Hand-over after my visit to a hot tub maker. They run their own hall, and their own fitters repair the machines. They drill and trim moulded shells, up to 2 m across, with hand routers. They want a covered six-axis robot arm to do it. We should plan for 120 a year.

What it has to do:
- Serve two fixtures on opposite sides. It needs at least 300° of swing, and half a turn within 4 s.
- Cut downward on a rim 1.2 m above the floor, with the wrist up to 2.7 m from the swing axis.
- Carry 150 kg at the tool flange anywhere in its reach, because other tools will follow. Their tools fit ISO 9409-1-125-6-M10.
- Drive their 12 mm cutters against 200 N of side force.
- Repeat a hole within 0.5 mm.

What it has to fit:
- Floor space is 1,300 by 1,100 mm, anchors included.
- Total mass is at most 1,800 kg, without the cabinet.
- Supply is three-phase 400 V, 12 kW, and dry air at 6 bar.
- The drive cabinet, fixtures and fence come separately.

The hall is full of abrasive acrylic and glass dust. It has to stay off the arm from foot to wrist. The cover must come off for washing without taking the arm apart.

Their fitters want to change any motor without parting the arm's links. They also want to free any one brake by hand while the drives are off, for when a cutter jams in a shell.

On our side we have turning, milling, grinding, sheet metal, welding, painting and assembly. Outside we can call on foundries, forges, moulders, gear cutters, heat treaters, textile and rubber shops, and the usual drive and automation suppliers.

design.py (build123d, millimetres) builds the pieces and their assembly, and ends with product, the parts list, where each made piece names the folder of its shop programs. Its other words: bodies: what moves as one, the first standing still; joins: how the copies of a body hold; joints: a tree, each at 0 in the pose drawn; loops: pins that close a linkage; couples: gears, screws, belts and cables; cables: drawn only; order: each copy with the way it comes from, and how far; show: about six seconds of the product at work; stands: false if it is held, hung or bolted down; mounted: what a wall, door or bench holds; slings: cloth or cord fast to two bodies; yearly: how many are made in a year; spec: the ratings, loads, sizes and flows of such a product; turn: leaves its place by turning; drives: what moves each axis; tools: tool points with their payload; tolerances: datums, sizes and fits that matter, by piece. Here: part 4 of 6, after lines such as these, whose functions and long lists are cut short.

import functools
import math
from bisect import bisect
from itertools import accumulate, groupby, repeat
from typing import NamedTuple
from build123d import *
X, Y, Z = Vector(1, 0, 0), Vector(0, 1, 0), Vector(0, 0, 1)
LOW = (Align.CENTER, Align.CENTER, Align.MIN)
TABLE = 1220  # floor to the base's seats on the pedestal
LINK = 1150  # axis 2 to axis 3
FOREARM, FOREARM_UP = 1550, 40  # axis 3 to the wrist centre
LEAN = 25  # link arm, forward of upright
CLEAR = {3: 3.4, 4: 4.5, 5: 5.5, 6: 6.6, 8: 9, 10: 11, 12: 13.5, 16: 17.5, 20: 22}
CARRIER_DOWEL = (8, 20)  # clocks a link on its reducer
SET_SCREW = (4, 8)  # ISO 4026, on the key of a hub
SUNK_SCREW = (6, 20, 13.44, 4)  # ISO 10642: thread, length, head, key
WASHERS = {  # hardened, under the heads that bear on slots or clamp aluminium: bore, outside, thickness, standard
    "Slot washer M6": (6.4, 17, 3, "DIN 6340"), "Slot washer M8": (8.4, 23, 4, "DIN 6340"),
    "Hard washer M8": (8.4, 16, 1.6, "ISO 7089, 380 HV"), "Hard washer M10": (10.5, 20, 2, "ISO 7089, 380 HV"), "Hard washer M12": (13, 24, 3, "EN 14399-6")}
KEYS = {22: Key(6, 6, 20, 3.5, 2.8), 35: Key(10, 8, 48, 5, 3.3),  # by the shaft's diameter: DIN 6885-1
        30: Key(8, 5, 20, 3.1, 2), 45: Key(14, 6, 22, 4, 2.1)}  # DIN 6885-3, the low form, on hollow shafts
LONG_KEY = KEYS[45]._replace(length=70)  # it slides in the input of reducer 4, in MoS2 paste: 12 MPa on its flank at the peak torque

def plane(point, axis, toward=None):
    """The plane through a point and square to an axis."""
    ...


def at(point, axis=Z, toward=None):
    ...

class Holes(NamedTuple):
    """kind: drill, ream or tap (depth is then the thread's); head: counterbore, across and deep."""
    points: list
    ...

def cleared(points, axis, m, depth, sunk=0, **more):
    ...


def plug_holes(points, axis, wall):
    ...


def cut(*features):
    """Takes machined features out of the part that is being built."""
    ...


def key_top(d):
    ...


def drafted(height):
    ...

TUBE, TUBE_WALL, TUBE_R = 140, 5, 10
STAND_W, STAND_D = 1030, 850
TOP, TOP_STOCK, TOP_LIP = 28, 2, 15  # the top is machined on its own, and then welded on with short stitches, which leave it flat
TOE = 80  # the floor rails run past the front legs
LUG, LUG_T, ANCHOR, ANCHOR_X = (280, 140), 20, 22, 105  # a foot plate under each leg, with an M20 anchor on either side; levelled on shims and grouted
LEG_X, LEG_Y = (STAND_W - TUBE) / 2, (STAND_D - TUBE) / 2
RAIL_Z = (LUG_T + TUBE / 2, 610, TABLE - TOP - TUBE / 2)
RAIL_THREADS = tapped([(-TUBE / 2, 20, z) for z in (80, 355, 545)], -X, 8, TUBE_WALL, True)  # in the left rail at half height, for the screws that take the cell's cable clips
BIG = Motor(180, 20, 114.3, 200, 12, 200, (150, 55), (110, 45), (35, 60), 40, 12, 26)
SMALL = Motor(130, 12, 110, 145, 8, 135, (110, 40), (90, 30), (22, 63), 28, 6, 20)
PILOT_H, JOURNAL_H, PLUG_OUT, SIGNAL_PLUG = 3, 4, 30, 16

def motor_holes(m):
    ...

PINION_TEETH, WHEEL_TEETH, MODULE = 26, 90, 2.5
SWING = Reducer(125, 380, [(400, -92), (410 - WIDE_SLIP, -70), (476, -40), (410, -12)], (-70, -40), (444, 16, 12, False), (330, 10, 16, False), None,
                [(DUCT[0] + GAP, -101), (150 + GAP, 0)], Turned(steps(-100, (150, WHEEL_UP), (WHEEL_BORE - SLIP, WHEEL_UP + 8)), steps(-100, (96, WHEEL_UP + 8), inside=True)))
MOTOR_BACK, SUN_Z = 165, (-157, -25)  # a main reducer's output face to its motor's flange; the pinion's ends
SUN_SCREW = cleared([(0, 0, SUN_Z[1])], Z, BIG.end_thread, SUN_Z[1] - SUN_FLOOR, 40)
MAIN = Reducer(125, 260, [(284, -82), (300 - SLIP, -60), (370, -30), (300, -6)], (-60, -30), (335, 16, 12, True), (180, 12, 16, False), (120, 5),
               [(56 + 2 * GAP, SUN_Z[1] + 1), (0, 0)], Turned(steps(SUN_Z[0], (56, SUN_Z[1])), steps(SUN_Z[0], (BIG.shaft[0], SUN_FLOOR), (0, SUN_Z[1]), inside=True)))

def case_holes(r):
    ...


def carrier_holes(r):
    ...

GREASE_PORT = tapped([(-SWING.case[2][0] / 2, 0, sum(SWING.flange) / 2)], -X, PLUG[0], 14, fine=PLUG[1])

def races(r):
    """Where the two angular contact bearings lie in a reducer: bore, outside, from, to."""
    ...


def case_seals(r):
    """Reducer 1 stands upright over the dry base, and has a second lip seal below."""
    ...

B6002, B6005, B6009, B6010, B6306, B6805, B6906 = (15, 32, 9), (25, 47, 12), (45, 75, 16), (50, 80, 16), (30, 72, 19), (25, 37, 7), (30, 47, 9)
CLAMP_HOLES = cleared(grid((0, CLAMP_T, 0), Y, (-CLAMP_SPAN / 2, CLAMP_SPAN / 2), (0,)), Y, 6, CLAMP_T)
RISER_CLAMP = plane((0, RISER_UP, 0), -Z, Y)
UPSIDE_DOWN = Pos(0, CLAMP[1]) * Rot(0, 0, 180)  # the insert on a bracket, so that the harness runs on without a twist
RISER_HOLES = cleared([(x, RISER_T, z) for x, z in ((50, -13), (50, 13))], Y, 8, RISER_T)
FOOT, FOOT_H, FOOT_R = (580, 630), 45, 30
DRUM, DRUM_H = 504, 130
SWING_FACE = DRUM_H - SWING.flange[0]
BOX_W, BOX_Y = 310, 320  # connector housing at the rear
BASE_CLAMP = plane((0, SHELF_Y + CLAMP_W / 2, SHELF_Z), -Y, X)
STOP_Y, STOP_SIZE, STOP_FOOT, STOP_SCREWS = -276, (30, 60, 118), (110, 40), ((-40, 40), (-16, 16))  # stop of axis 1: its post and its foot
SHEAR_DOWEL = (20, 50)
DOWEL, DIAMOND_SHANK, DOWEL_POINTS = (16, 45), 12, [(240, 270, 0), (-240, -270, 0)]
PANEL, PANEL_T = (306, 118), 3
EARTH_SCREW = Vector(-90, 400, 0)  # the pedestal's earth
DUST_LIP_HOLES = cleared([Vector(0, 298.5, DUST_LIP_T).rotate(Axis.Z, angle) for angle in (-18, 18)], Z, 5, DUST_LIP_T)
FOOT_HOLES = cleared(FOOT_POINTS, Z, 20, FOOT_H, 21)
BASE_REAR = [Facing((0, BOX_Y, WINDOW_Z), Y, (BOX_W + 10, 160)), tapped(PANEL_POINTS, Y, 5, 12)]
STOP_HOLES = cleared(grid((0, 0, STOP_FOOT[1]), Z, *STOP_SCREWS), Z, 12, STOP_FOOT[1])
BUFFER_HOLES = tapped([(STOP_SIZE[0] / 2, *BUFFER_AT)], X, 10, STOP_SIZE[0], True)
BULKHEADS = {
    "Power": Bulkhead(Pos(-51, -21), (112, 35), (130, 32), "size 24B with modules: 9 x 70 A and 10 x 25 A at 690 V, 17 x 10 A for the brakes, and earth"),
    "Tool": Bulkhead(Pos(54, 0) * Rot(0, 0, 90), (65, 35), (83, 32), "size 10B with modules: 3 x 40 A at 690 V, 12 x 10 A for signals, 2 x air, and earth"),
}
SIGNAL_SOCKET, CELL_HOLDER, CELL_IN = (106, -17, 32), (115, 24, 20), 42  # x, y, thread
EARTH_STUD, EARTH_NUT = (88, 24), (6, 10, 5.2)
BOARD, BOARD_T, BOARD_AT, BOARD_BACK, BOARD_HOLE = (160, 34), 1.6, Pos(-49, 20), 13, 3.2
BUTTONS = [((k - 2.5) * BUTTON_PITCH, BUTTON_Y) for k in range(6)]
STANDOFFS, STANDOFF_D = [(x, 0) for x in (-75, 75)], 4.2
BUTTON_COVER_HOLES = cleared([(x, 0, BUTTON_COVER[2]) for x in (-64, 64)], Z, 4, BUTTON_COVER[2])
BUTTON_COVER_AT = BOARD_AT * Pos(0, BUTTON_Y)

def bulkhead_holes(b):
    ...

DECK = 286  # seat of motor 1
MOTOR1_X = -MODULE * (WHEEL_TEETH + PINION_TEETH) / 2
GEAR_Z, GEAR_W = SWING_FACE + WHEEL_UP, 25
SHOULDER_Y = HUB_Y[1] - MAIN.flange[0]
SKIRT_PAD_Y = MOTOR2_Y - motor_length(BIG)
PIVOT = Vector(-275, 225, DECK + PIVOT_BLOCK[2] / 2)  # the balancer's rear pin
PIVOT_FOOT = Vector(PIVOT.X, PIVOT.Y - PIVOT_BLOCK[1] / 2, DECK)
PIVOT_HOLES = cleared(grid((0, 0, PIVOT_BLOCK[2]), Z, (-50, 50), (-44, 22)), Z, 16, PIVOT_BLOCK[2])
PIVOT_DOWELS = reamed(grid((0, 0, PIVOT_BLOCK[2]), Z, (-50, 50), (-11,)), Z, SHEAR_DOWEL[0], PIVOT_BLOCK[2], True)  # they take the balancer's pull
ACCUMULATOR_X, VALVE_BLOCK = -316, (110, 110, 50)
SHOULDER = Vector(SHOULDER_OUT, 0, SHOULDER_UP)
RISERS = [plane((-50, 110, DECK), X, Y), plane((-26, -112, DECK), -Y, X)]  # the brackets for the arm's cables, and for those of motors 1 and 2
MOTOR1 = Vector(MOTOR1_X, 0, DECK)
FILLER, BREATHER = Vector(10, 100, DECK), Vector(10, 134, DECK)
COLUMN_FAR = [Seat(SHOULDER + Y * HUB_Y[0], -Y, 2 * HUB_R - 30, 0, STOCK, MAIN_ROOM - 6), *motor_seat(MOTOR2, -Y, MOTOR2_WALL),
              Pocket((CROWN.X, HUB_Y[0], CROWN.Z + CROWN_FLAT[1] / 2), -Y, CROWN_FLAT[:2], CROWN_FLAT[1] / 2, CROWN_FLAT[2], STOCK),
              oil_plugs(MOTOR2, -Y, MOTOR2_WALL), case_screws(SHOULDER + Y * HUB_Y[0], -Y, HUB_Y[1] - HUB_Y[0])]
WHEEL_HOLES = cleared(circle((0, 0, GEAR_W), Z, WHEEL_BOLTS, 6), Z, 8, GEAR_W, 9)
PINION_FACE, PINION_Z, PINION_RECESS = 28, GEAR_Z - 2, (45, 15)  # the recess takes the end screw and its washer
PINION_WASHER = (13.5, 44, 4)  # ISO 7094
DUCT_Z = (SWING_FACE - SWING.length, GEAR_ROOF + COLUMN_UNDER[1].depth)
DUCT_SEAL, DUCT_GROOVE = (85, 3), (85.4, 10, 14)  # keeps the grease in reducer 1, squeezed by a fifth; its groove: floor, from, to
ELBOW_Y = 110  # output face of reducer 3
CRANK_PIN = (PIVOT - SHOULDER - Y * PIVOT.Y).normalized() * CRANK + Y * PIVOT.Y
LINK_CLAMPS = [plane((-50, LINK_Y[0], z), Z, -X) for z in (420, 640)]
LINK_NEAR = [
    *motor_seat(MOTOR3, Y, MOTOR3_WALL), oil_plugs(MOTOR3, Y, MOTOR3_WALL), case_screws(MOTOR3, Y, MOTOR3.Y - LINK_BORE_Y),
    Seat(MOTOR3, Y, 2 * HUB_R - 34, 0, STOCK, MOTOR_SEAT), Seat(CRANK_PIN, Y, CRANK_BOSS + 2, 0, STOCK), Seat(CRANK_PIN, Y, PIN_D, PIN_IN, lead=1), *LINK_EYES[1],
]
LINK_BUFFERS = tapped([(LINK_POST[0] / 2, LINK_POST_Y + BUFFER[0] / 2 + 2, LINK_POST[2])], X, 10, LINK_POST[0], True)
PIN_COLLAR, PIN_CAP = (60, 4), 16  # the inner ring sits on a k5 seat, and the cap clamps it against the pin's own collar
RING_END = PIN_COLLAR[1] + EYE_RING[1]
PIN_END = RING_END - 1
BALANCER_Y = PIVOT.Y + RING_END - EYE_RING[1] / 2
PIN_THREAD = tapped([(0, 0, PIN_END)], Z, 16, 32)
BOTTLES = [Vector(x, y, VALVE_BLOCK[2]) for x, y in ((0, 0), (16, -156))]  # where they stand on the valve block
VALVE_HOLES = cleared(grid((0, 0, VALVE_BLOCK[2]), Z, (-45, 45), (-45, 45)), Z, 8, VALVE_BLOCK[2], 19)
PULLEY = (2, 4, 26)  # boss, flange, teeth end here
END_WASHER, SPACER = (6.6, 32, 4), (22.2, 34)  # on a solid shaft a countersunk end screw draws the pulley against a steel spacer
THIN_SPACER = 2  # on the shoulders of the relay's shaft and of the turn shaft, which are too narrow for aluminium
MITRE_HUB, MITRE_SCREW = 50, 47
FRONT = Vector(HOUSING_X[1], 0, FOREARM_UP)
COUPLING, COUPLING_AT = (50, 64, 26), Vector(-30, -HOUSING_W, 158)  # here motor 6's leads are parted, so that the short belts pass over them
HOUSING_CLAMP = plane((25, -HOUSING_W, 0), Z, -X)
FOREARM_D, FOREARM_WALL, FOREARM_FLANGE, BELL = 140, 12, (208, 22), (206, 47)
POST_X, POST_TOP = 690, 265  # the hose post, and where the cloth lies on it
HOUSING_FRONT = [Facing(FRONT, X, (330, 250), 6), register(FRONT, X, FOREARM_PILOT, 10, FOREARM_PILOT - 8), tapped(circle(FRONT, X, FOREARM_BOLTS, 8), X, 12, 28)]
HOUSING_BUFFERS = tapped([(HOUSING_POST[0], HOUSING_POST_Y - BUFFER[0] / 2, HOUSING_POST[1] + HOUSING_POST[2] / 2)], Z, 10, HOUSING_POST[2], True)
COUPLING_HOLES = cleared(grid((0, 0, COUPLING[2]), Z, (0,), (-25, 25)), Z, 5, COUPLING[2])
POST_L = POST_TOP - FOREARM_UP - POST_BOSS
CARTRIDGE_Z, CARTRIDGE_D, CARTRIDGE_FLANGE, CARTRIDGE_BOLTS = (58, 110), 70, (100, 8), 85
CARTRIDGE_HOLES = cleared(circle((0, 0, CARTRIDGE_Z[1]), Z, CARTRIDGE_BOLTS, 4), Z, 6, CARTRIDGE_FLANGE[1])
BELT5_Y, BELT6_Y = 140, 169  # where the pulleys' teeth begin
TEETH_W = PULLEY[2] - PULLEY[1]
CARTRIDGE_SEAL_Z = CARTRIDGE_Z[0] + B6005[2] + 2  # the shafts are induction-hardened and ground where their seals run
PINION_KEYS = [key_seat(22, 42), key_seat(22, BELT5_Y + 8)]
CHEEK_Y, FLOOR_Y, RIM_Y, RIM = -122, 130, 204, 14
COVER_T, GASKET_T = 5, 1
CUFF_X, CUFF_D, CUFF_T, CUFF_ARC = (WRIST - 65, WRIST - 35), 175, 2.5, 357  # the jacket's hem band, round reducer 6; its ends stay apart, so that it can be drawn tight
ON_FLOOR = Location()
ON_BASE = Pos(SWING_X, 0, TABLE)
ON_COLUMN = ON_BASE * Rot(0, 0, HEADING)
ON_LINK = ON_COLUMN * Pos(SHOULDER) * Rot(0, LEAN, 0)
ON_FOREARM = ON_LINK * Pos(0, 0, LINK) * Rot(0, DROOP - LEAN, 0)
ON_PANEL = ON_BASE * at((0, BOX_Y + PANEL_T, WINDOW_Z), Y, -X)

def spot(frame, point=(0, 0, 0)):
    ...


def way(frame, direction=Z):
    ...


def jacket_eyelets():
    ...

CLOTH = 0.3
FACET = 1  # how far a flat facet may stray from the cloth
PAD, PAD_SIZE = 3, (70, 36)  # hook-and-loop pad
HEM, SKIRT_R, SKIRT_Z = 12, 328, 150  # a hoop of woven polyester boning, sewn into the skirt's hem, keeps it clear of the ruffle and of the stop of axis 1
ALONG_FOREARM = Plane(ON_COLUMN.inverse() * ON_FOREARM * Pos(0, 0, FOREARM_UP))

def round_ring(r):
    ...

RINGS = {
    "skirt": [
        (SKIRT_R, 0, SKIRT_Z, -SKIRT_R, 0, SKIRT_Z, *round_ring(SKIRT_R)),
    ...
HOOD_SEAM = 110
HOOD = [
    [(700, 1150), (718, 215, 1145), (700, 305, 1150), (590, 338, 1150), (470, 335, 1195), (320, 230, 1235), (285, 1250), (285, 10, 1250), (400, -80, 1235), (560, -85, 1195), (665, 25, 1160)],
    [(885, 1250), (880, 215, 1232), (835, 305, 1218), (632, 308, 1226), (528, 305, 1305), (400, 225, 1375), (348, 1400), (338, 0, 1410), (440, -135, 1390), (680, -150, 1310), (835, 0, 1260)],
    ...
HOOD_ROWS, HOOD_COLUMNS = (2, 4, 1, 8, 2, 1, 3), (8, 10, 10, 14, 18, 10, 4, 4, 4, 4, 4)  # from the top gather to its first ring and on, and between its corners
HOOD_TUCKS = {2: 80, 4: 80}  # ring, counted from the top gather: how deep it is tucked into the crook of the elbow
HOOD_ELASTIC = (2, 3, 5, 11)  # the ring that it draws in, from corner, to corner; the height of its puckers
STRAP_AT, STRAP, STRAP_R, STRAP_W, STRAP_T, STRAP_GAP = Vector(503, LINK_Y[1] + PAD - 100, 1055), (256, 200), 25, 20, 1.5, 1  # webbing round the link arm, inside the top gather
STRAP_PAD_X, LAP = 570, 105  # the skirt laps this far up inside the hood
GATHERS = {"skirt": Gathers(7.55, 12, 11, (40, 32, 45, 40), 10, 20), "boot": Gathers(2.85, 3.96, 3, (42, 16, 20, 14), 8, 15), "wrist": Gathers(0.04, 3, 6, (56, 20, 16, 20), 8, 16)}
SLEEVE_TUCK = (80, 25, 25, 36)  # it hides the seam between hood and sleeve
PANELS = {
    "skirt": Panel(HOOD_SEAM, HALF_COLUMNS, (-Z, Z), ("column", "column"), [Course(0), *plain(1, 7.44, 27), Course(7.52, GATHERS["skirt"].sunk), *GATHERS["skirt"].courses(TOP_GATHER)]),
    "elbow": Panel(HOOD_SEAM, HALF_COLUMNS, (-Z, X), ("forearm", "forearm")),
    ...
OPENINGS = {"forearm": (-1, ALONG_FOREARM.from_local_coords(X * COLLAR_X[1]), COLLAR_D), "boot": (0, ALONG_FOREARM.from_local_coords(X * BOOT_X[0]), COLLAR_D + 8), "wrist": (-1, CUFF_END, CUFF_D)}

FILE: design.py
# Folds, seen from the side: from x, z to x, z; width of the gentle flank, on the left; height, negative for a crease.
FOLDS = [
    (35, 550, 210, 675, 40, -24), (-265, 515, 35, 550, 50, -22), (-75, 400, 190, 625, 45, 20), (-235, 435, -75, 400, 50, 20), (155, 585, -95, 280, 40, -26),
    (-110, 270, 65, 435, 30, 14), (-100, 170, 120, 450, 45, 26), (200, 635, 120, 435, 30, -20), (120, 435, 70, 215, 30, -20), (115, 260, 150, 440, 35, 14),
    (145, 270, 355, 540, 70, 20), (355, 540, 360, 645, 40, 14), (420, 470, 410, 605, 35, 11), (465, 605, 430, 420, 25, -9), (285, 600, 335, 645, 30, 10),
    (225, 660, 285, 600, 30, 10), (535, 505, 340, 230, 35, -14), (420, 295, 540, 585, 45, 12), (-265, 200, -265, 510, 30, 12), (65, 300, 30, 210, 25, -16),
    (40, 355, -15, 260, 30, -14), (905, 1320, 965, 1560, 30, 12), (690, 1285, 840, 1545, 35, 13), (620, 1320, 770, 1550, 30, 15),
    (480, 1140, 560, 1250, 35, 12), (1310, 1450, 1180, 1660, 30, 10), (1370, 1265, 1410, 1030, 35, -7), (1355, 885, 1290, 1365, 70, 11),
    (1765, 880, 1690, 970, 35, 12), (1620, 680, 1700, 820, 40, 9), (1620, 810, 1580, 930, 60, 7), (1560, 1010, 1480, 1250, 60, 7), (2030, 450, 1905, 405, 25, -9),
]
PUCKERS = (24, (1, 0), (1.7, 18), (3.2, 0))  # above the skirt's hem, but for its rear; their height at these rings
# The ruffle, in the base's frame: rows of height, radius and depth of its flutes. It ends on both sides of the connector housing.
RUFFLE = [(FOOT_H + PAD, 322, 72), (85, 318, 52), (125, 315, 22), (154, 314, 0), (154 + HEM, 314, 0)]
RUFFLE_END, RUFFLE_FLUTES, RUFFLE_COLUMNS = BOX_W / 2 + 5, 15, 150  # its ends follow the housing's drafted sides, 1 off them
RUFFLE_ARC = 360 - 2 * math.degrees(math.asin(RUFFLE_END / RUFFLE[-1][1]))
RUFFLE_PADS = [(x, y, FOOT_H) for x in (-240, 240) for y in (-252, 252)]
HOOPS = {"Skirt hoop": (SKIRT_R - 1.5, SKIRT_Z, 359), "Ruffle hoop": (RUFFLE[-1][1], RUFFLE[-2][0], int(RUFFLE_ARC))}  # outer radius, lower edge, arc
LOOPS = [[(363, 220, 1345), (318, 220, 1316), (338, 220, 1265)], [(280, 180, 1160), (224, 180, 1150), (254, 180, 1105)]]  # of tape, to pull the jacket on by
HEM_TAPE = [(355, 190, 250), (428, 200, 208), (450, 200, 158), (490, 200, 144)]  # the loose end of the tape that ties the skirt
# Sewn seams on the near side: panel, thickness, and their line as seen from the side.
SEAMS = [
    ("skirt", 4, [(200, 650), (40, 560), (-155, 515), (-260, 530), (-280, 465), (-215, 395), (-205, 220), (-180, 165)]),
    ("skirt", 4, [(-300, 450), (-240, 385), (-230, 210), (-205, 165)]),
    ("skirt", 3, [(465, 590), (440, 450), (425, 355)]),
    ("skirt", 3, [(530, 520), (480, 360)]),
    ("elbow", 4, [(1005, 1600), (827, 1590), (660, 1583)]),
    ("elbow", 3, [(795, 1595), (770, 1680), (680, 1830)]),
    ("elbow", 3, [(755, 1620), (660, 1815), (625, 1810), (700, 1640)]),  # a tab
    ("elbow", 3, [(645, 1555), (600, 1430), (545, 1335)]),  # this and the next two: a strap, and its keeper
    ("elbow", 3, [(615, 1555), (555, 1440), (505, 1355)]),
    ("elbow", 3, [(600, 1450), (555, 1460), (525, 1395), (575, 1385)]),
    ("forearm", 3, [(1195, 1590), (1260, 1525)]),
    ("boot", 3, [(1790, 770), (1720, 690), (1675, 630)]),
    ("wrist", 3, [(2030, 445), (1970, 415), (1900, 400)]),
]
POST_END = Plane(ON_COLUMN.inverse() * ON_FOREARM * Pos(POST_X, 0, POST_TOP))
BOOT_PAD = ALONG_FOREARM.from_local_coords((FOREARM - 440, -RIM_Y - GASKET_T - COVER_T, 0))  # on the wrist's cover


def make_jacket_pad():
    with BuildPart() as pad:
        Box(*PAD_SIZE, PAD, align=LOW)
    return pad.part


def make_hoop(name):
    """Its gap lies toward +y."""
    r, _, arc = HOOPS[name]
    with BuildPart() as hoop:
        with BuildSketch(Plane.XZ.rotated((0, 0, 270 - arc / 2))):
            with Locations((r - CUFF_T, 0)):
                Rectangle(CUFF_T, HEM, align=Align.MIN)
        revolve(axis=Axis.Z, revolution_arc=arc)
    return hoop.part


def make_jacket_strap():
    """Its ends meet on the far side."""
    with BuildPart() as strap:
        with BuildSketch():
            RectangleRounded(*(size + 2 * STRAP_T for size in STRAP), STRAP_R + STRAP_T)
            RectangleRounded(*STRAP, STRAP_R, mode=Mode.SUBTRACT)
            Rectangle(STRAP_GAP, STRAP[1], align=(Align.CENTER, Align.MAX), mode=Mode.SUBTRACT)
        extrude(amount=STRAP_W / 2, both=True)
    return strap.part


def ring(rings, s):
    """The ring at s, on curves that pass through the listed ones and never overshoot them."""
    k = min(int(s), len(rings) - 2)
    t, out = s - k, []
    for before, a, b, after in zip(rings[max(k - 1, 0)], rings[k], rings[k + 1], rings[min(k + 2, len(rings) - 1)]):
        p, q = (2 * u * v / (u + v) if u * v > 0 else 0 for u, v in ((a - before if k else b - a, b - a), (b - a, after - b if k < len(rings) - 2 else b - a)))
        out.append(a + t * t * (3 - 2 * t) * (b - a) + t * (1 - t) ** 2 * p + t * t * (t - 1) * q)
    return out


def loop(r, sunk=None, count=120):
    """Points round a ring: inner side, near, outer side, far. A ring that is drawn in lies squarer round the castings."""
    inner, near, outer, far = sunk or (0, 0, 0, 0)
    long, points = math.hypot(r[3] - r[0], r[5] - r[2]), []
    for k in range(count):
        c, e = math.cos(math.tau * k / count), math.sin(math.tau * k / count)
        (y, where, full), end, less = r[6:9] if e >= 0 else r[9:12], r[1] if c >= 0 else r[4], near if e >= 0 else -far
        power = 2 / (full + (full - 2) * abs(less) / 20)
        part = where + ((1 - outer / long if c < 0 else inner / long) - where) * abs(c) ** power
        points.append(Vector(r[0] + (r[3] - r[0]) * part, end + (y - less - end) * abs(e) ** power, r[2] + (r[5] - r[2]) * part))
    return points


def evenly(marks, values, count):
    """Values at even steps of the marks."""
    spots = [(min(bisect(marks, m := marks[-1] * k / count), len(marks) - 1), m) for k in range(count + 1)]
    return [values[i - 1] + (values[i] - values[i - 1]) * ((m - marks[i - 1]) / (marks[i] - marks[i - 1])) for i, m in spots]


def row(points, seam, side, columns):
    """The part of a loop that lies on one side of the seams, in even steps."""
    start = min(range(len(points)), key=lambda k: points[k].Y * side)
    points = points[start:] + points[:start + 1]
    kept = [k for k, p in enumerate(points) if (p.Y - seam) * side > 1e-3]
    line = points[kept[0] - 1:kept[-1] + 2]
    for end, inside in ((0, 1), (-1, -2)):
        line[end] += (line[inside] - line[end]) * ((seam - line[end].Y) / (line[inside].Y - line[end].Y))
    return evenly([0, *accumulate((b - a).length for a, b in zip(line, line[1:]))], line, columns)


def drawn_in(line, outline, seam):
    """A row, drawn along its spokes onto a smaller loop; the spokes meet between the seams."""
    middle = sum(outline, Vector()) / len(outline)
    hub, axis, out = Vector(middle.X, seam, middle.Z), (outline[0] - middle).cross(outline[len(outline) // 4] - middle), []
    on = Plane(hub, x_dir=Y, z_dir=axis)
    flat = [tuple(on.to_local_coords(p))[:2] for p in outline + outline[:1]]
    for u, v, _ in map(on.to_local_coords, line):
        for (u0, v0), (u1, v1) in zip(flat, flat[1:]):
            if (before := u0 * v - v0 * u) >= 0 > (after := u1 * v - v1 * u):
                part = before / (before - after)
                out.append(hub + on.x_dir * (u0 + (u1 - u0) * part) + on.y_dir * (v0 + (v1 - v0) * part))
    return out


def beside(x, z, fold):
    """Where x, z lies along a fold, from 0 to 1, and how far to its left."""
    x0, z0, x1, z1 = fold[:4]
    length = math.hypot(x1 - x0, z1 - z0)
    return ((x - x0) * (x1 - x0) + (z - z0) * (z1 - z0)) / length ** 2, ((x - x0) * (z1 - z0) - (z - z0) * (x1 - x0)) / length


def fold_height(x, z):
    height = 0
    for fold in FOLDS:
        along, off = beside(x, z, fold)
        if -0.1 < along < 1.1:
            height += fold[5] * math.sin(math.pi * (along + 0.1) / 1.2) ** 0.7 * math.exp(-(abs(off) / fold[4] * (1 if off > 0 else 2.5)) ** 1.3)
    return height


def normals(sheet, ends):
    """At each point the step outward that makes the sheet 1 thicker; the edges stay in their planes."""
    rows, columns, out = len(sheet) - 1, len(sheet[0]) - 1, []
    for i, line in enumerate(sheet):
        out.append([])
        for j, p in enumerate(line):
            around = [sheet[i + a][j + b] - p if 0 <= i + a <= rows and 0 <= j + b <= columns else None for a, b in ((0, 1), (1, 1), (1, 0), (1, -1), (0, -1), (-1, -1), (-1, 0), (-1, 1), (0, 1))]
            cells = [cell for cell in zip(around[::2], around[1::2], around[2::2]) if cell[1] is not None]
            faces = [a.cross(b).normalized() for u, v, w in cells for a, b in ((u, w), (u, v), (v, w))]
            step = sum(faces, Vector()).normalized()
            for k in range(40):
                if step.dot(worst := min(faces, key=step.dot)) > 0.3:
                    break
                step = (step + worst / (k + 4)).normalized()
            for square in [ends[i > 0]] * (i in (0, rows) and ends[i > 0] is not None) + [Y] * (j in (0, columns)):
                step = (step - square * step.dot(square)).normalized()
            out[-1].append(step / max(min(map(step.dot, faces)), 0.9))
    return out


def facing(sheet):
    """The way out at each point of a smooth stretch; the seams stay in their plane."""
    return [outwards(line, [q - p for p, q in zip(before, after)]) for before, line, after in zip(sheet[:1] + sheet, sheet, sheet[1:] + sheet[-1:])]


def folded(sheet):
    """A smooth stretch of cloth with its folds; the nearest points of the grid slide onto each, so that its edge is one line."""
    outward, last = facing(sheet), len(sheet) - 1
    for i in range(1, last):
        for j in range(1, len(sheet[0]) - 1):
            (x, _, z), moves = sheet[i][j], []
            for fold in FOLDS:
                along, off = beside(x, z, fold)
                if 0 < along < 1 and abs(off) < 20:
                    moves += [(off / (off - beside(q.X, q.Z, fold)[1] + 1e-9), q) for q in (sheet[i - 1][j], sheet[i + 1][j], sheet[i][j - 1], sheet[i][j + 1])]
            part, q = min((move for move in moves if 0 < move[0] <= 0.45), key=lambda move: move[0], default=(0, sheet[i][j]))
            sheet[i][j] += (q - sheet[i][j]) * part
    return [[p + out * (min(max(i - 1, 0), last - i, 2) / 2 * fold_height(p.X, p.Z) * min(max(1 + p.Y / 200, 0.4), 1)) for p, out in zip(line, outward[i])] for i, line in enumerate(sheet)]


def outwards(line, runs):
    """Square to a row and to the way that the cloth runs; the seams stay in their plane."""
    ways = [(b - a).cross(run) for a, b, run in zip(line[:1] + line, line[1:] + line[-1:], runs)]
    return [(way_ - Y * way_.Y * (j in (0, len(line) - 1))).normalized() for j, way_ in enumerate(ways)]


def gathered(name, course, line, side):
    """A row of the gathers: between the elastic lines it sags, and a crest swells."""
    g, (x0, _, z0, x1, _, z1) = GATHERS[name], ring(RINGS[name], course.s)[:6]
    along, done, out = Vector(x1 - x0, 0, z1 - z0).cross(-Y).normalized(), g.count * (course.s - g.first) / (g.last - g.first), []
    for j, (p, away) in enumerate(zip(line, outwards(line, repeat(along)))):
        turned = (j / (len(line) - 1) + (side < 0)) / 2
        k, across = divmod(g.lines * turned + 1e-9, 1)
        swag = math.sin(math.pi * across)
        sags = min(done, g.count - done * (name != "skirt"), 2.5) / 2.5 * swag * (0.9 + 0.45 * math.sin(1.1 * done + 2.3 * k))
        swells = bool(course.swell) * swag ** 0.5 * (0.55 + 0.45 * math.sin(2.4 * course.swell + 1.9 * k + 3 * across))
        out.append(p + (away * swells - along * sags) * g.high)
    return out


def puckered(s, line):
    count, *heights = PUCKERS
    high = next((a + (b - a) * (s - s0) / (s1 - s0) for (s0, a), (s1, b) in zip(heights, heights[1:]) if s0 <= s <= s1), 0)
    turns = [math.atan2(p.Y, p.X) for p in line]
    return [p + away * high * min(max(3 * math.cos(t) + 2.5, 0), 1) * (1.4 * abs(math.sin(count * t / 2 + 0.9 * math.sin(7 * t))) - 0.6) for p, away, t in zip(line, outwards(line, repeat(Z)), turns)]


def lies_on(name, p):
    """The cloth lies flat on its pads and on the hose post."""
    if name == "skirt":
        return Vector(p.X, max(p.Y, SKIRT_PAD_Y - PAD - max(450 - p.Z, 0) / 2), p.Z)
    if name == "boot":
        away = max(math.hypot(p.X - BOOT_PAD.X, p.Z - BOOT_PAD.Z) - 50, 0)
        return Vector(p.X, max(p.Y, BOOT_PAD.Y - PAD - away / 2), p.Z)
    draft = (abs(p.Y - PANELS[name].seam) - PANELS[name].seam) / 1000  # it falls away from the seam, so that it leaves the pad
    lifted = p - POST_END.z_dir * (POST_END.to_local_coords(p).Z + draft)
    return p + (lifted - p) * min(max((140 - (lifted - POST_END.origin).length) / 80, 0), 1) * ((lifted - p).length < 150)


def on_strap(line, *places):
    """A row, drawn onto the strap at each place: how far out from it, and how high. It stands off a little at the corners."""
    flat = [Vector(p.X - STRAP_AT.X, p.Y - STRAP_AT.Y) for p in line]
    cores = [Vector(*(min(max(c, STRAP_R - size / 2), size / 2 - STRAP_R) for c, size in zip(p, STRAP))) for p in flat]
    ways = [(p - core).normalized() for p, core in zip(flat, cores)]
    return [[STRAP_AT + core + away * (STRAP_R + STRAP_T + out + 8 * abs(away.X * away.Y)) + Z * z for core, away in zip(cores, ways)] for out, z in places]


def divided(corners, counts):
    return [a + (b - a) * (k / count) for a, b, count in zip(corners, corners[1:], counts) for k in range(count)] + corners[-1:]


def hood(side):
    rings = [[Vector(p[0], HOOD_SEAM, p[1]) if len(p) == 2 else Vector(p) for p in corners] for corners in HOOD]
    rings = [divided(corners[:7], HOOD_COLUMNS[:6]) if side > 0 else divided(corners[6:] + corners[:1], HOOD_COLUMNS[6:]) for corners in rings]
    top = len(PANELS["skirt"].courses)
    lip, neck = ([p + Z * min(max(8 + (HOOD_SEAM - p.Y) / 4, 8), 20) for p in line] for line in drape("skirt", side)[top - 2:top])
    sheet = folded([list(line) for line in zip(*(divided(list(column), HOOD_ROWS) for column in zip(lip, *rings)))])
    (elastic, first, last, high), outward, rows = HOOD_ELASTIC, facing(sheet), [0, *accumulate(HOOD_ROWS)]
    for i in range(rows[elastic - 1], rows[elastic + 2]) if side > 0 else ():
        for j in range(sum(HOOD_COLUMNS[:first]), sum(HOOD_COLUMNS[:last]), 3):
            sheet[i][j] += outward[i][j] * high * max(1 - abs(i - rows[elastic]) / (4 + j % 5), 0) * (i != rows[elastic])
    for k, deep in sorted(HOOD_TUCKS.items(), reverse=True):
        i, crook = rows[k], sheet[rows[k]][0 if side > 0 else -1]
        up = (ALONG_FOREARM.origin + Y * HOOD_SEAM - crook).normalized()
        sunk = [up * deep * min(max(2.3 - abs(p.Y - 70) / 110, 0), 1) * min(max(2 - (p - crook).length / 140, 0), 1) for p in sheet[i]]
        edge = lambda other, part: [p + (q - p) * min(part * 10 / (q - p).length, part * 0.6) for p, q in zip(sheet[i], sheet[other])]
        sheet[i:i + 1] = [edge(i - 1, 1), *([p + step for p, step in zip(edge(other, 0.4), sunk)] for other in (i - 1, i + 1)), edge(i + 1, 1)]
    end, sewn = drawn_in(sheet[-1], loop(RINGS["forearm"][0], SLEEVE_TUCK), HOOD_SEAM), on_strap(neck, (CLOTH, 2), (CLOTH, 6))
    return [*sewn, [Vector(*tuple(p + (q - p) * 0.85)[:2], q.Z + 5) for p, q in zip(sewn[0], neck)], *sheet, [p - X * 2 for p in end], end]


@functools.cache
def drape(name, side):
    """The inner face of a panel's near (1) or far (-1) half, in rows from seam to seam."""
    panel = PANELS[name]
    columns, sheet = panel.columns[side < 0], []
    if name == "elbow":
        return hood(side)
    for smooth, courses in groupby(panel.courses, lambda course: not (course.sunk or course.swell)):
        courses = list(courses)
        lines = [row(loop(ring(RINGS[name], course.s)), panel.seam, side, columns) for course in courses]
        lines = [drawn_in(line, loop(ring(RINGS[name], course.s), course.sunk), panel.seam) if course.sunk else line for course, line in zip(courses, lines)]
        if smooth and len(lines) > 2:
            lines = [puckered(course.s, line) if name == "skirt" else line for course, line in zip(courses, folded(lines))]
        elif not smooth and name in GATHERS:
            lines = [gathered(name, course, line, side) if GATHERS[name].first < course.s < GATHERS[name].last else line for course, line in zip(courses, lines)]
        sheet += [[lies_on(name, p) for p in line] for line in lines]
    if name == "skirt":
        sewn = on_strap(sheet[-1], (3, -4), (0, -4), (0, 0), (0, 8), (0, STRAP_W / 2))
        return [*sheet, *sewn, [p + Vector(math.tan(math.radians(LEAN + 3)), 0, 1) * LAP for p in sewn[-1]]]
    end, middle, d = OPENINGS[name]
    up = panel.ends[end].cross(Y) * (1 if end else -1) * (d / 2 - 2)
    rim = row(loop((*(middle - up), *(middle + up), *round_ring(d / 2 - 2))), panel.seam, side, columns)
    return sheet + [rim] if end else [rim] + sheet


def ruffle():
    """Its inner face, in rows from end to end."""
    sheet = []
    for z, r, deep in RUFFLE:
        start, line = math.acos((RUFFLE_END - drafted(z)) / r), []
        for j in range(RUFFLE_COLUMNS + 1):
            part = j / RUFFLE_COLUMNS
            flute = abs(math.sin(math.pi * RUFFLE_FLUTES * part + 0.8 * math.sin(9 * math.pi * part))) ** 1.4
            flare = min(part / 0.2, (1 - part) / 0.1, 1) * (0.85 + 0.15 * math.sin(23 * part))  # it is least beside the upright
            line.append(Vector(r + deep * flute * flare, 0, z).rotate(Axis.Z, math.degrees(math.pi - start + (math.pi + 2 * start) * part)))
        sheet.append(line)
    return sheet


def thinned(sheet, ends):
    """A sheet and its normals; where a row runs nearly straight, every second point falls back on the one before."""
    def straight(i, j):
        a, b, c = sheet[i][j - 1:j + 2]
        return (b - a).cross((c - a).normalized()).length < min(FACET, *((sheet[k][j] - b).length / 15 for k in (i - 1, i + 1) if 0 <= k < len(sheet)))
    picks = [[j - (j % 2 and j < len(line) - 1 and straight(i, j)) for j in range(len(line))] for i, line in enumerate(sheet)]
    return [[[line[j] for j in kept] for line, kept in zip(grid_, picks)] for grid_ in (sheet, normals(sheet, ends))]


def facets(sheet, like):
    """Each cell is split between the two corners that are most alike."""
    faces = []
    for i in range(len(sheet) - 1):
        for j in range(len(sheet[0]) - 1):
            (a, b, c, d), (e, f, g, h) = ((s[i][j], s[i][j + 1], s[i + 1][j + 1], s[i + 1][j]) for s in (sheet, like))
            split = ((a, b, c), (a, c, d)) if (e - g).length <= (f - h).length + 1e-6 else ((a, b, d), (b, c, d))
            faces += [Face(Wire.make_polygon(corners)) for corners in split if corners[0] != corners[1] != corners[2]]
    return faces


def cloth(inner, outward, *holes):
    outer = [[p + step * CLOTH for p, step in zip(*pair)] for pair in zip(inner, outward)]
    edge = [s[0][:-1] + [r[-1] for r in s[:-1]] + s[-1][:0:-1] + [r[0] for r in s[::-1]] for s in (inner, outer)]
    with BuildPart() as panel:
        add(Solid(Shell(facets(inner, outward) + facets(outer, outward) + facets(edge, edge))), clean=False)
        cut(*holes)
    return panel.part


def laid_out(name, side):
    """In the panel's own frame: its inner face, its normals, the squares to its ends, and its punched holes."""
    own, panel = Plane(PANELS[name].frame), PANELS[name]
    turned = lambda v: Vector(v.dot(own.x_dir), v.dot(own.y_dir), v.dot(own.z_dir))
    holes = jacket_eyelets() if (name, side) == ("forearm", -1) else []
    squares = [turned(end) for end in panel.ends]
    trimmed = list(squares)
    if name in OPENINGS:
        end, middle, d = OPENINGS[name]
        holes.append(Holes([middle + panel.ends[end] * 25], panel.ends[end], d, 24, through=True))
        trimmed[end] = None
    return (*thinned([[turned(p - own.origin) for p in line] for line in drape(name, side)], trimmed), squares,
            [f._replace(points=[turned(Vector(p) - own.origin) for p in f.points], axis=turned(f.axis)) for f in holes])


def make_jacket(name, side):
    inner, outward, _, holes = laid_out(name, side)
    return cloth(inner, outward, *holes)


def make_ruffle():
    return cloth(*thinned(ruffle(), (-Z, Z)))


def stitched(name, line):
    """The points at which a seam crosses the rows and columns of a panel's near half."""
    sheet, points = drape(name, 1), []
    for start, end in zip(line, line[1:]):
        seen = [[(p, *beside(p.X, p.Z, start + end)) for p in row_] for row_ in sheet]
        crossed = [(s + (t - s) * a / (a - b), p + (q - p) * (a / (a - b))) for run in (*seen, *zip(*seen)) for (p, s, a), (q, t, b) in zip(run, run[1:]) if a * b < 0]
        points += [p for along, p in sorted(crossed, key=lambda crossing: crossing[0]) if 0 <= along < 1]
    return points


def elastics(name, side):
    """The shock cords that run through the crests of a panel's gathers, and draw them together again."""
    sheet = drape(name, side)[name == "boot":]
    crests = [line for course, line in zip(PANELS[name].courses, sheet) if course.swell]
    step = 2 * (len(sheet[0]) - 1) // GATHERS[name].lines
    return [[line[j] for line in crests] for j in range(0, len(sheet[0]) - 1, step)]


# ---------------------------------------------------------------- building it up: where each copy stands, what carries it, how it goes in
KEY_NAMES = {"Key": KEYS[22], "Stub key": KEYS[30], "Wide key": KEYS[45], "Long key": LONG_KEY}
PLACES, BODIES, JOINS, SCREWS, NAMED = {}, {"frame": []}, [], {}, {}


def fit(name, body, *places, join=None):
    """Notes further copies of a piece, each joined as (copy, how) says, and gives their names."""
    known = PLACES.setdefault(name, [])
    copies = [f"{name}-{len(known) + k + 1}" for k in range(len(places))]
    known.extend(places)
    BODIES.setdefault(body, []).extend(copies)
    JOINS.extend([copy, *join] for copy in copies if join)
    return copies


def put(copies, frame=None, direction=Z, travel=0):
    return {"put": copies, "from": way(frame, direction), "travel": travel} if frame else {"put": copies}


def led(copies, frame, *moves):
    """Put in by several straight moves, listed from its place outward."""
    return {"put": copies, "path": [way(frame, move) for move in moves]}


def group(name, steps_, frame, direction, travel):
    return [{"group": name, "steps": steps_}, put([f"@{name}"], frame, direction, travel)]


def thread_of(holes):
    return next(m for m, d in CLEAR.items() if d == holes.d)


def screws(body, frame, holes, length, around=None):
    SCREWS[name := f"Screw M{thread_of(holes)}x{length:g}"] = f"ISO4762 M{thread_of(holes)}x{length:g}"
    return on_holes(name, body, frame, holes, length, around)


def washered(kind, body, frame, holes, length, around=None):
    """Screws on hardened washers."""
    name = f"{kind} washer M{thread_of(holes)}"
    thick = WASHERS[name][2]
    both = on_holes(name, body, frame, holes, thick, around), screws(body, frame, holes._replace(points=[Vector(p) + holes.axis * thick for p in holes.points]), length, around)
    return list(both) if around is None else [*both[0], *both[1]]


def on_holes(name, body, frame, holes, length, around):
    """around: the point from which each copy is moved aside, where there is no straight way in."""
    seats = [frame * at(Vector(p) - holes.axis * (holes.head[1] if holes.head else 0), holes.axis) for p in holes.points]
    copies, travel = fit(name, body, *seats), length + (holes.head[1] if holes.head else 0) + 2
    if around is None:
        return put(copies, frame, holes.axis, travel)
    aside = [(Vector(p) - around).project_to_plane(plane((0, 0, 0), holes.axis)).normalized() * 250 for p in holes.points]
    return [led([copy], frame, holes.axis * travel, move) for copy, move in zip(copies, aside)]


def over(holes, thickness):
    """The clearance holes of a piece that lies on tapped ones."""
    return cleared([Vector(p) + holes.axis * thickness for p in holes.points], holes.axis, holes.d, thickness)


def plugs(body, frame, holes):
    return put(fit("Oil plug", body, *[frame * at(p, holes.axis) for p in holes.points]), frame, holes.axis, 20)


def key(body, shaft, frame, seat, *moves):
    """A key is dropped into its seat; where a housing is in the way, it comes along the shaft first."""
    name, size = next((name, size) for name, size in KEY_NAMES.items() if (size.width, size.length) == seat.size)
    copy = fit(name, body, frame * at(Vector(seat.at) - X * size.sunk, X), join=(shaft, "glue"))
    return led(copy, frame, X * (size.sunk + 0.5), *moves) if moves else put(copy, frame, X, 12)


def set_screw(body, frame, bore, z, *moves):
    copy = fit("Set screw", body, frame * at((key_top(bore) + SET_SCREW[1], 0, z), X))
    return led(copy, frame, X * 25, *moves) if moves else put(copy, frame, X, 25)


def end_screw(body, frame):
    """With its washer, on the face of a pulley."""
    return [put(fit("End washer", body, frame), frame, Z, 10), put(fit("End screw", body, frame * Pos(0, 0, END_WASHER[2])), frame, Z, SUNK_SCREW[1] + 2)]


def shaft_pulley(name, body, shaft, frame, teeth):
    """On its spacer, bonded, and drawn tight. teeth: where they begin along the shaft."""
    return [put(fit(f"Spacer {THIN_SPACER}", body, frame * Pos(0, 0, teeth - PULLEY[1] - THIN_SPACER)), frame, Z, 50),
            put(fit(name, body, frame * Pos(0, 0, teeth - PULLEY[1]), join=(shaft, "glue")), frame, Z, 50), *end_screw(body, frame * Pos(0, 0, teeth + TEETH_W))]


def mitre_gear(body, frame, shaft, bore=22):
    """It comes with its set screw."""
    gear = fit("Mitre gear" if bore == 22 else "Front mitre gear", body, frame, join=(shaft, "glue"))
    return gear, set_screw(body, frame, bore, MITRE_SCREW)


def motor_pulley(axis, drive, start, flipped=False):
    """Spacers set the pulley's place on the motor's shaft, and the end screw draws the stack against the shoulder."""
    body, end = f"{axis} rotor", start + PULLEY[2]
    spacer = lambda z0, z1: put(fit(f"Spacer {z1 - z0:g}", body, drive * Pos(0, 0, z0)), drive, Z, 70)
    pulley = fit("Motor pulley", body, drive * (at((0, 0, end), -Z) if flipped else Pos(0, 0, start)))
    top = max(end, SMALL.shaft[1] + 2)
    return [spacer(JOURNAL_H, start), put(pulley, drive, Z, 70), *([spacer(end, top)] if top > end else []), *end_screw(body, drive * Pos(0, 0, top))]


def dowel(r, body, frame, seat):
    """frame: the carrier's. The diamond pin is set with retaining compound in the piece that it turns."""
    return put(fit("Carrier dowel", body, frame * at((r.carrier_ring[0] / 2, 0, CARRIER_DOWEL[1] / 2), -Z), join=(seat, "glue")), frame, -Z, 15)


def buffers(body, frame, hole):
    """One at each end of a tapped hole through a post."""
    ends = (Vector(hole.points[0]), hole.axis), (Vector(hole.points[0]) - hole.axis * hole.depth, -hole.axis)
    return [put(fit("Buffer", body, frame * at(*end)), frame, end[1], 15) for end in ends]


def clamp(body, frame, length=16, insert=Location(), direction=Y, travel=20):
    """The bridge is pushed onto its insert, and both go to their seat together."""
    rubber, bridge = fit("Clamp insert", body, frame * insert), fit("Harness clamp", body, frame)
    return [*group(bridge[0].lower(), [put(rubber), put(bridge, frame, Y, 45)], frame, direction, travel), screws(body, frame, CLAMP_HOLES, length)]


def seal(name, body, frame, seat, direction, travel):
    return put(fit(name, body, frame, join=(seat, "press")), frame, direction, travel)


def bearing(number, frame, inner, outer, shaft, housing, fixed="press"):
    """The rings of a ball bearing: their bodies, and the copies that they sit on and in; an outer ring that floats has none."""
    return fit(f"Bearing {number} inner ring", inner, frame, join=(shaft, fixed)) + fit(f"Bearing {number} outer ring", outer, frame, join=housing and (housing, "glue"))


def motor(axis, body, frame, clocked=0):
    m, size = (BIG, "Arm") if axis in ("swing", "shoulder", "elbow") else (SMALL, "Wrist")
    parts = [copy for part in ("stator", "brake", "encoder") for copy in fit(f"{size} motor {part}", body, frame)]
    parts += fit(f"{size} motor seal", body, frame * Pos(0, 0, -7)) + fit(f"{size} motor rotor", f"{axis} rotor", frame * Rot(0, 0, clocked))
    NAMED[f"{axis} motor"] = parts[0], parts[-1], frame
    return parts


def reducer(name, r, case, carrier, crank):
    """case, carrier and crank: the body and the frame of each."""
    parts = fit(f"{name} case", *case) + fit(f"{name} carrier", *carrier) + fit(f"{name} input", *crank)
    parts += fit(f"{name} bearing", case[0], *[case[1] * Pos(0, 0, z) for _, _, z, _ in races(r)])
    return parts + fit(f"{name} seal", case[0], *[case[1] * place for place in case_seals(r)])


def build_pedestal():
    sides, ends = (-1, 1), (-STAND_D / 2 - TOE, STAND_D / 2)
    rails = fit("Floor rail", "frame", *[at((s * LEG_X, ends[0], RAIL_Z[0]), Y, Z * -s) for s in sides])
    legs = fit("Leg", "frame", *[at((s * LEG_X, t * LEG_Y, LUG_T + TUBE), Z, X * t) for s in sides for t in sides])
    left, *others = [at((s * LEG_X, TUBE / 2 - LEG_Y, z), Y) for s in sides for z in RAIL_Z[1:]]
    side = fit("Tapped rail", "frame", left) + fit("Side rail", "frame", *others)
    cross = fit("Cross rail", "frame", *[at((TUBE / 2 - LEG_X, y, z), X, -Y) for y, heights in ((0, RAIL_Z[1:]), (LEG_Y, RAIL_Z)) for z in heights])
    caps = fit("End cap", "frame", *[at((s * LEG_X, y, RAIL_Z[0]), Y * t) for s in sides for y, t in zip(ends, sides)])
    lugs = fit("Anchor lug", "frame", *[Pos(s * LEG_X, t * LEG_Y, 0) for s in sides for t in sides])
    top = fit("Top plate", "frame", Pos(0, 0, TABLE - TOP))
    for s in (0, 1):
        mine = slice(2 * s, 2 * s + 2)
        pairs = [(rails[s], other) for other in legs[mine] + caps[mine] + lugs[mine] + cross[2:3]] + [(leg, other) for leg in legs[mine] for other in side[mine] + top]
        pairs += [*zip(side[mine], cross[:2]), *((legs[2 * s + 1], other) for other in cross[3:]), (side[2 * s + 1], top[0])]
        JOINS.extend([*pair, "weld"] for pair in pairs)
    JOINS.extend([rail, top[0], "weld"] for rail in (cross[1], cross[4]))
    return [put(rails[:1]), put(cross[2:3], ON_FLOOR, Z, 200), put(rails[1:], ON_FLOOR, X, 100), put(lugs[:2], ON_FLOOR, -X, 300), put(lugs[2:], ON_FLOOR, X, 300), put(caps[::2], ON_FLOOR, -Y, 30), put(caps[1::2], ON_FLOOR, Y, 30),
            put(legs, ON_FLOOR, Z, 100), put(side[::2], ON_FLOOR, Z, 700), put(side[1::2], ON_FLOOR, Z, 200), put([cross[0], cross[3]], ON_FLOOR, Z, 700), put([cross[1], cross[4]], ON_FLOOR, Z, 200), put(top, ON_FLOOR, Z, 100),
            screws("frame", left, over(RAIL_THREADS, 0), 12)]

def build_panel():
    inside, on_board = -PANEL_T - BOARD_BACK - BOARD_T, ON_PANEL * BOARD_AT
    panel = [put(fit("Connector panel", "frame", ON_PANEL * Pos(0, 0, -PANEL_T))),
             put(fit("Standoff", "frame", *[on_board * at((x, y, 0), -Z) for x, y in STANDOFFS], join=("Connector panel-1", "press")), ON_PANEL, Z, 20)]
    for name, b in BULKHEADS.items():
        panel += [put(fit(f"{name} socket", "frame", ON_PANEL * b.place), ON_PANEL, Z, 40), screws("frame", ON_PANEL * b.place, bulkhead_holes(b), 8)]
    for name, (x, y, _) in (("Signal socket", SIGNAL_SOCKET), ("Cell holder", CELL_HOLDER)):
        panel += [put(fit(name, "frame", ON_PANEL * Pos(x, y, 0)), ON_PANEL, Z, 50), put(fit(f"{name} nut", "frame", ON_PANEL * at((x, y, -PANEL_T), -Z)), ON_PANEL, -Z, 50)]
    stud, cover = ON_PANEL * Pos(*EARTH_STUD), ON_PANEL * BUTTON_COVER_AT
    panel += [screws("frame", stud, cleared([(0, 0, 0)], Z, 6, PANEL_T), 12), put(fit("Earth nut", "frame", stud * at((0, 0, -PANEL_T), -Z)), stud, -Z, 15)]
    board = [put(fit("Brake board", "frame", on_board * Pos(0, 0, inside))),
             put(fit("Brake button", "frame", *[on_board * Pos(x, y, 0) for x, y in BUTTONS], join=("Brake board-1", "solder")), ON_PANEL, Z, 10)]
    panel += [*group("board", board, ON_PANEL, -Z, 40), screws("frame", on_board, cleared([(x, y, inside) for x, y in STANDOFFS], -Z, 3, BOARD_T), 8),
              put(fit("Button cover", "frame", cover), cover, Z, 15), screws("frame", cover, BUTTON_COVER_HOLES, 16)]
    return [*group("panel", panel, ON_PANEL, Z, 60), screws("frame", ON_BASE, over(BASE_REAR[1], PANEL_T), 12)]


def build_swing():
    """Base and column are joined on a stand, where the carrier's screws can be reached from below."""
    case, carrier, stop = ON_BASE * Pos(0, 0, SWING_FACE), ON_COLUMN * Pos(0, 0, SWING_FACE), ON_BASE * Pos(0, STOP_Y, DRUM_H)
    lip = ON_BASE * Pos(0, 0, DRUM_H)
    wheel, drive, half = ON_COLUMN * Pos(0, 0, GEAR_Z), ON_COLUMN * at(MOTOR1, -Z, -Y), 180 / PINION_TEETH
    column = [put(fit("Column", "column", ON_COLUMN)), put(fit("Cable duct", "column", ON_COLUMN * Pos(0, 0, DUCT_Z[0]), join=("Column-1", "glue")), ON_COLUMN, -Z, 120),
              put(fit("Duct seal", "column", ON_COLUMN * Pos(0, 0, DUCT_Z[0] + sum(DUCT_GROOVE[1:]) / 2)), ON_COLUMN, -Z, 20), dowel(SWING, "column", carrier, "Column-1"),
              *[seal("Duct bush", "column", ON_COLUMN * end, "Cable duct-1", Z, 20) for end in (at((0, 0, DUCT_Z[0]), -Z), Pos(0, 0, DECK))]]
    pinion = ON_COLUMN * Pos(MOTOR1_X, 0, PINION_Z) * Rot(0, 0, half)
    recess = pinion * at((0, 0, PINION_RECESS[1]), -Z)
    servo = [put(motor("swing", "column", drive, -90 - half)), put(fit("Swing pinion", "swing rotor", pinion), drive, Z, 80),
             put(fit("Pinion washer", "swing rotor", recess), drive, Z, 25), screws("swing rotor", recess, cleared([(0, 0, PINION_WASHER[2])], Z, BIG.end_thread, PINION_WASHER[2]), 25)]
    foot = [put(fit("Base", "frame", ON_BASE)), *clamp("frame", ON_BASE * BASE_CLAMP.location, direction=-Z, travel=170),
            put(reducer("Swing reducer", SWING, ("frame", case), ("column", carrier), ("swing input", carrier)), case, Z, 80), screws("frame", case, case_holes(SWING), 55), plugs("frame", case, GREASE_PORT),
            put(fit("Swing wheel", "swing input", wheel), wheel, Z, 30), screws("swing input", wheel, WHEEL_HOLES, 30),
            put(fit("Stop dowel", "frame", stop * Pos(0, 0, -SHEAR_DOWEL[1] / 2), join=("Base-1", "press")), stop, Z, 30),
            put(fit("Stop block", "frame", stop), stop, Z, 30), screws("frame", stop, STOP_HOLES, 60), *buffers("frame", stop, BUFFER_HOLES),
            put(fit("Dust lip", "frame", lip), lip, Z, 20), screws("frame", lip, DUST_LIP_HOLES, 12),
            *group("column", column, ON_COLUMN, Z, 200), screws("column", carrier, carrier_holes(SWING), 140),
            *group("motor 1", servo, drive, -Z, 100), screws("column", drive, motor_holes(BIG), 40), plugs("column", ON_COLUMN, plug_holes([FILLER], Z, 0)),
            put(fit("Breather", "column", ON_COLUMN * Pos(BREATHER)), ON_COLUMN, Z, 20), *build_panel()]
    for on in RISERS:
        riser = ON_COLUMN * on.location
        foot += [put(fit("Harness bracket", "column", riser), riser, Y, 20), screws("column", riser, RISER_HOLES, 20), *clamp("column", riser * RISER_CLAMP.location, 12, UPSIDE_DOWN)]
    pins = [fit(name, "frame", ON_BASE * at((x, y, -DOWEL[1] / 2), Z, (x, y, 0)), join=("Top plate-1", "press"))[0] for name, (x, y, _) in zip(("Base dowel", "Diamond pin"), DOWEL_POINTS)]
    return [put(pins, ON_BASE, Z, 40),
            *group("foot", foot, ON_BASE, Z, 300), *screws("frame", ON_BASE, FOOT_HOLES, 50, Y * FOOT[1]),
            screws("frame", ON_BASE, cleared([EARTH_SCREW], Z, 6, 0), 12)]


def main_joint(axis, moved, case, carrier, frame, ports, screw_holes, post):
    """Axes 2 and 3: the reducer is screwed to the moved casting, and both go into the bore together. Its sun pinion is fixed to the motor on the bench, and goes in with it."""
    parts = reducer("Main reducer", MAIN, case, carrier, (f"{axis} rotor", case[1]))
    drive, sun = case[1] * Pos(0, 0, -MOTOR_BACK) * Rot(0, 0, 180), parts.pop(2)
    servo = [put(motor(axis, case[0], drive, 180)), put([sun], drive, Z, 70), screws(f"{axis} rotor", case[1], SUN_SCREW, 60)]
    JOINS.append([sun, NAMED[f"{axis} motor"][1], "glue"])
    order = [*group(axis, [put(moved), *buffers(carrier[0], *post), dowel(MAIN, *carrier, moved[0]), put(parts, case[1], -Z, 30), screws(*carrier, carrier_holes(MAIN), 140)], case[1], Z, 150), screws(case[0], frame, screw_holes, round(screw_holes.depth + 24, -1)),
             plugs(case[0], frame, ports), *group(f"{axis} motor", servo, drive, -Z, 200), screws(case[0], drive, motor_holes(BIG), 40)]
    return order


def build_arm():
    shoulder, elbow = at((0, SHOULDER_Y, 0), Y), at((0, ELBOW_Y, 0), -Y, Z)
    order = main_joint("shoulder", fit("Link arm", "link", ON_LINK), ("column", ON_COLUMN * Pos(SHOULDER) * shoulder), ("link", ON_LINK * shoulder), ON_COLUMN, *COLUMN_FAR[-2:], (ON_LINK, LINK_BUFFERS))
    for on in LINK_CLAMPS:
        order += clamp("link", ON_LINK * on.location)
    order += main_joint("elbow", fit("Arm housing", "forearm", ON_FOREARM), ("link", ON_LINK * Pos(0, 0, LINK) * elbow), ("forearm", ON_FOREARM * elbow), ON_LINK, *LINK_NEAR[3:5], (ON_FOREARM, HOUSING_BUFFERS))
    coupling, tube = ON_FOREARM * at(COUPLING_AT, -Y), ON_FOREARM * at(FRONT, X, Z)
    return order + [*clamp("forearm", ON_FOREARM * HOUSING_CLAMP.location), put(fit("Cable coupling", "forearm", coupling), coupling, Z, 20), screws("forearm", coupling, COUPLING_HOLES, 35),
                    put(fit("Forearm", "forearm", tube), tube, Z, 50), *washered("Hard", "forearm", ON_FOREARM, over(HOUSING_FRONT[-1], FOREARM_FLANGE[1]), 50, FRONT),
                    put(fit("Hose post", "forearm", ON_FOREARM * Pos(POST_X, 0, POST_TOP - POST_L)), ON_FOREARM, Z, 30)]


REAR_EYE = Vector(spot(ON_COLUMN, (PIVOT.X, BALANCER_Y, PIVOT.Z)))
FRONT_EYE = Vector(spot(ON_LINK, (CRANK_PIN.X, BALANCER_Y, CRANK_PIN.Z)))
ON_BARREL = at(REAR_EYE, FRONT_EYE - REAR_EYE, Vector(way(ON_COLUMN, Y)).cross(FRONT_EYE - REAR_EYE))
EYES = (FRONT_EYE - REAR_EYE).length


def build_balancer():
    pins, block = {"column": ON_COLUMN * at(PIVOT, Y), "link": ON_LINK * at(CRANK_PIN, Y)}, ON_COLUMN * Pos(ACCUMULATOR_X, 0, DECK)
    foot = ON_COLUMN * Pos(PIVOT_FOOT)
    order = [put(fit("Pivot dowel", "column", *[foot * Pos(p.X, p.Y, -SHEAR_DOWEL[1] / 2) for p in PIVOT_DOWELS.points], join=("Column-1", "press")), foot, Z, 40),
             put(fit("Pivot block", "column", foot), foot, Z, 40), screws("column", foot, PIVOT_HOLES, 120)]
    cylinder = fit("Balancer barrel", "barrel", ON_BARREL) + fit("Balancer rod", "rod", ON_BARREL * Pos(0, 0, EYES))
    for (body, pin), seat in zip(pins.items(), ("Pivot block-1", "Link arm-1")):
        order.append(put(copy := fit("Balancer pin", body, pin, join=(seat, "press")), pin, Z, 75))
        cylinder += fit("Balancer eye ring", body, pin * Pos(0, 0, PIN_COLLAR[1]), join=(copy[0], "press"))
    order.append(put(cylinder, ON_COLUMN, Y, 50))
    for body, pin in pins.items():
        order += [put(fit("Pin cap", body, pin * Pos(0, 0, RING_END)), pin, Z, 10), screws(body, pin, over(PIN_THREAD, RING_END + PIN_CAP - PIN_END), 45)]
    return order + [put(fit("Valve block", "column", block), block, Z, 30), screws("column", block, VALVE_HOLES, 45), put(fit("Accumulator", "column", *[block * Pos(p) for p in BOTTLES]), block, Z, 30)]


def mitre_unit(body, housing, frame, pulley=False):
    """A pinion shaft in its cartridge, built on the bench. The same unit serves axes 5 and 6."""
    (sleeve,), (shaft,) = fit("Cartridge", housing, frame), fit("Pinion shaft", body, frame)
    sealed = [put([sleeve]), seal("Cartridge seal", housing, frame * Pos(0, 0, CARTRIDGE_SEAL_Z), sleeve, -Z, 30)]
    order = [put([shaft]), put(bearing(6005, frame * Pos(0, 0, CARTRIDGE_Z[0]), body, housing, shaft, sleeve), frame, Z, 120), *group(f"{body} cartridge", sealed, frame, Z, 120),
             put(bearing(6005, frame * Pos(0, 0, CARTRIDGE_Z[1] - B6005[2]), body, housing, shaft, sleeve), frame, Z, 80),
             *[key(body, shaft, frame, seat) for seat in PINION_KEYS]]
    gear, lock = mitre_gear(body, frame, shaft)
    order += [put(gear, frame, -Z, 40), lock, *(shaft_pulley("Motor pulley", body, shaft, frame, BELT5_Y) if pulley else ())]
    return [*group(body, order, frame, Z, 120), screws(housing, frame, CARTRIDGE_HOLES, 20)]
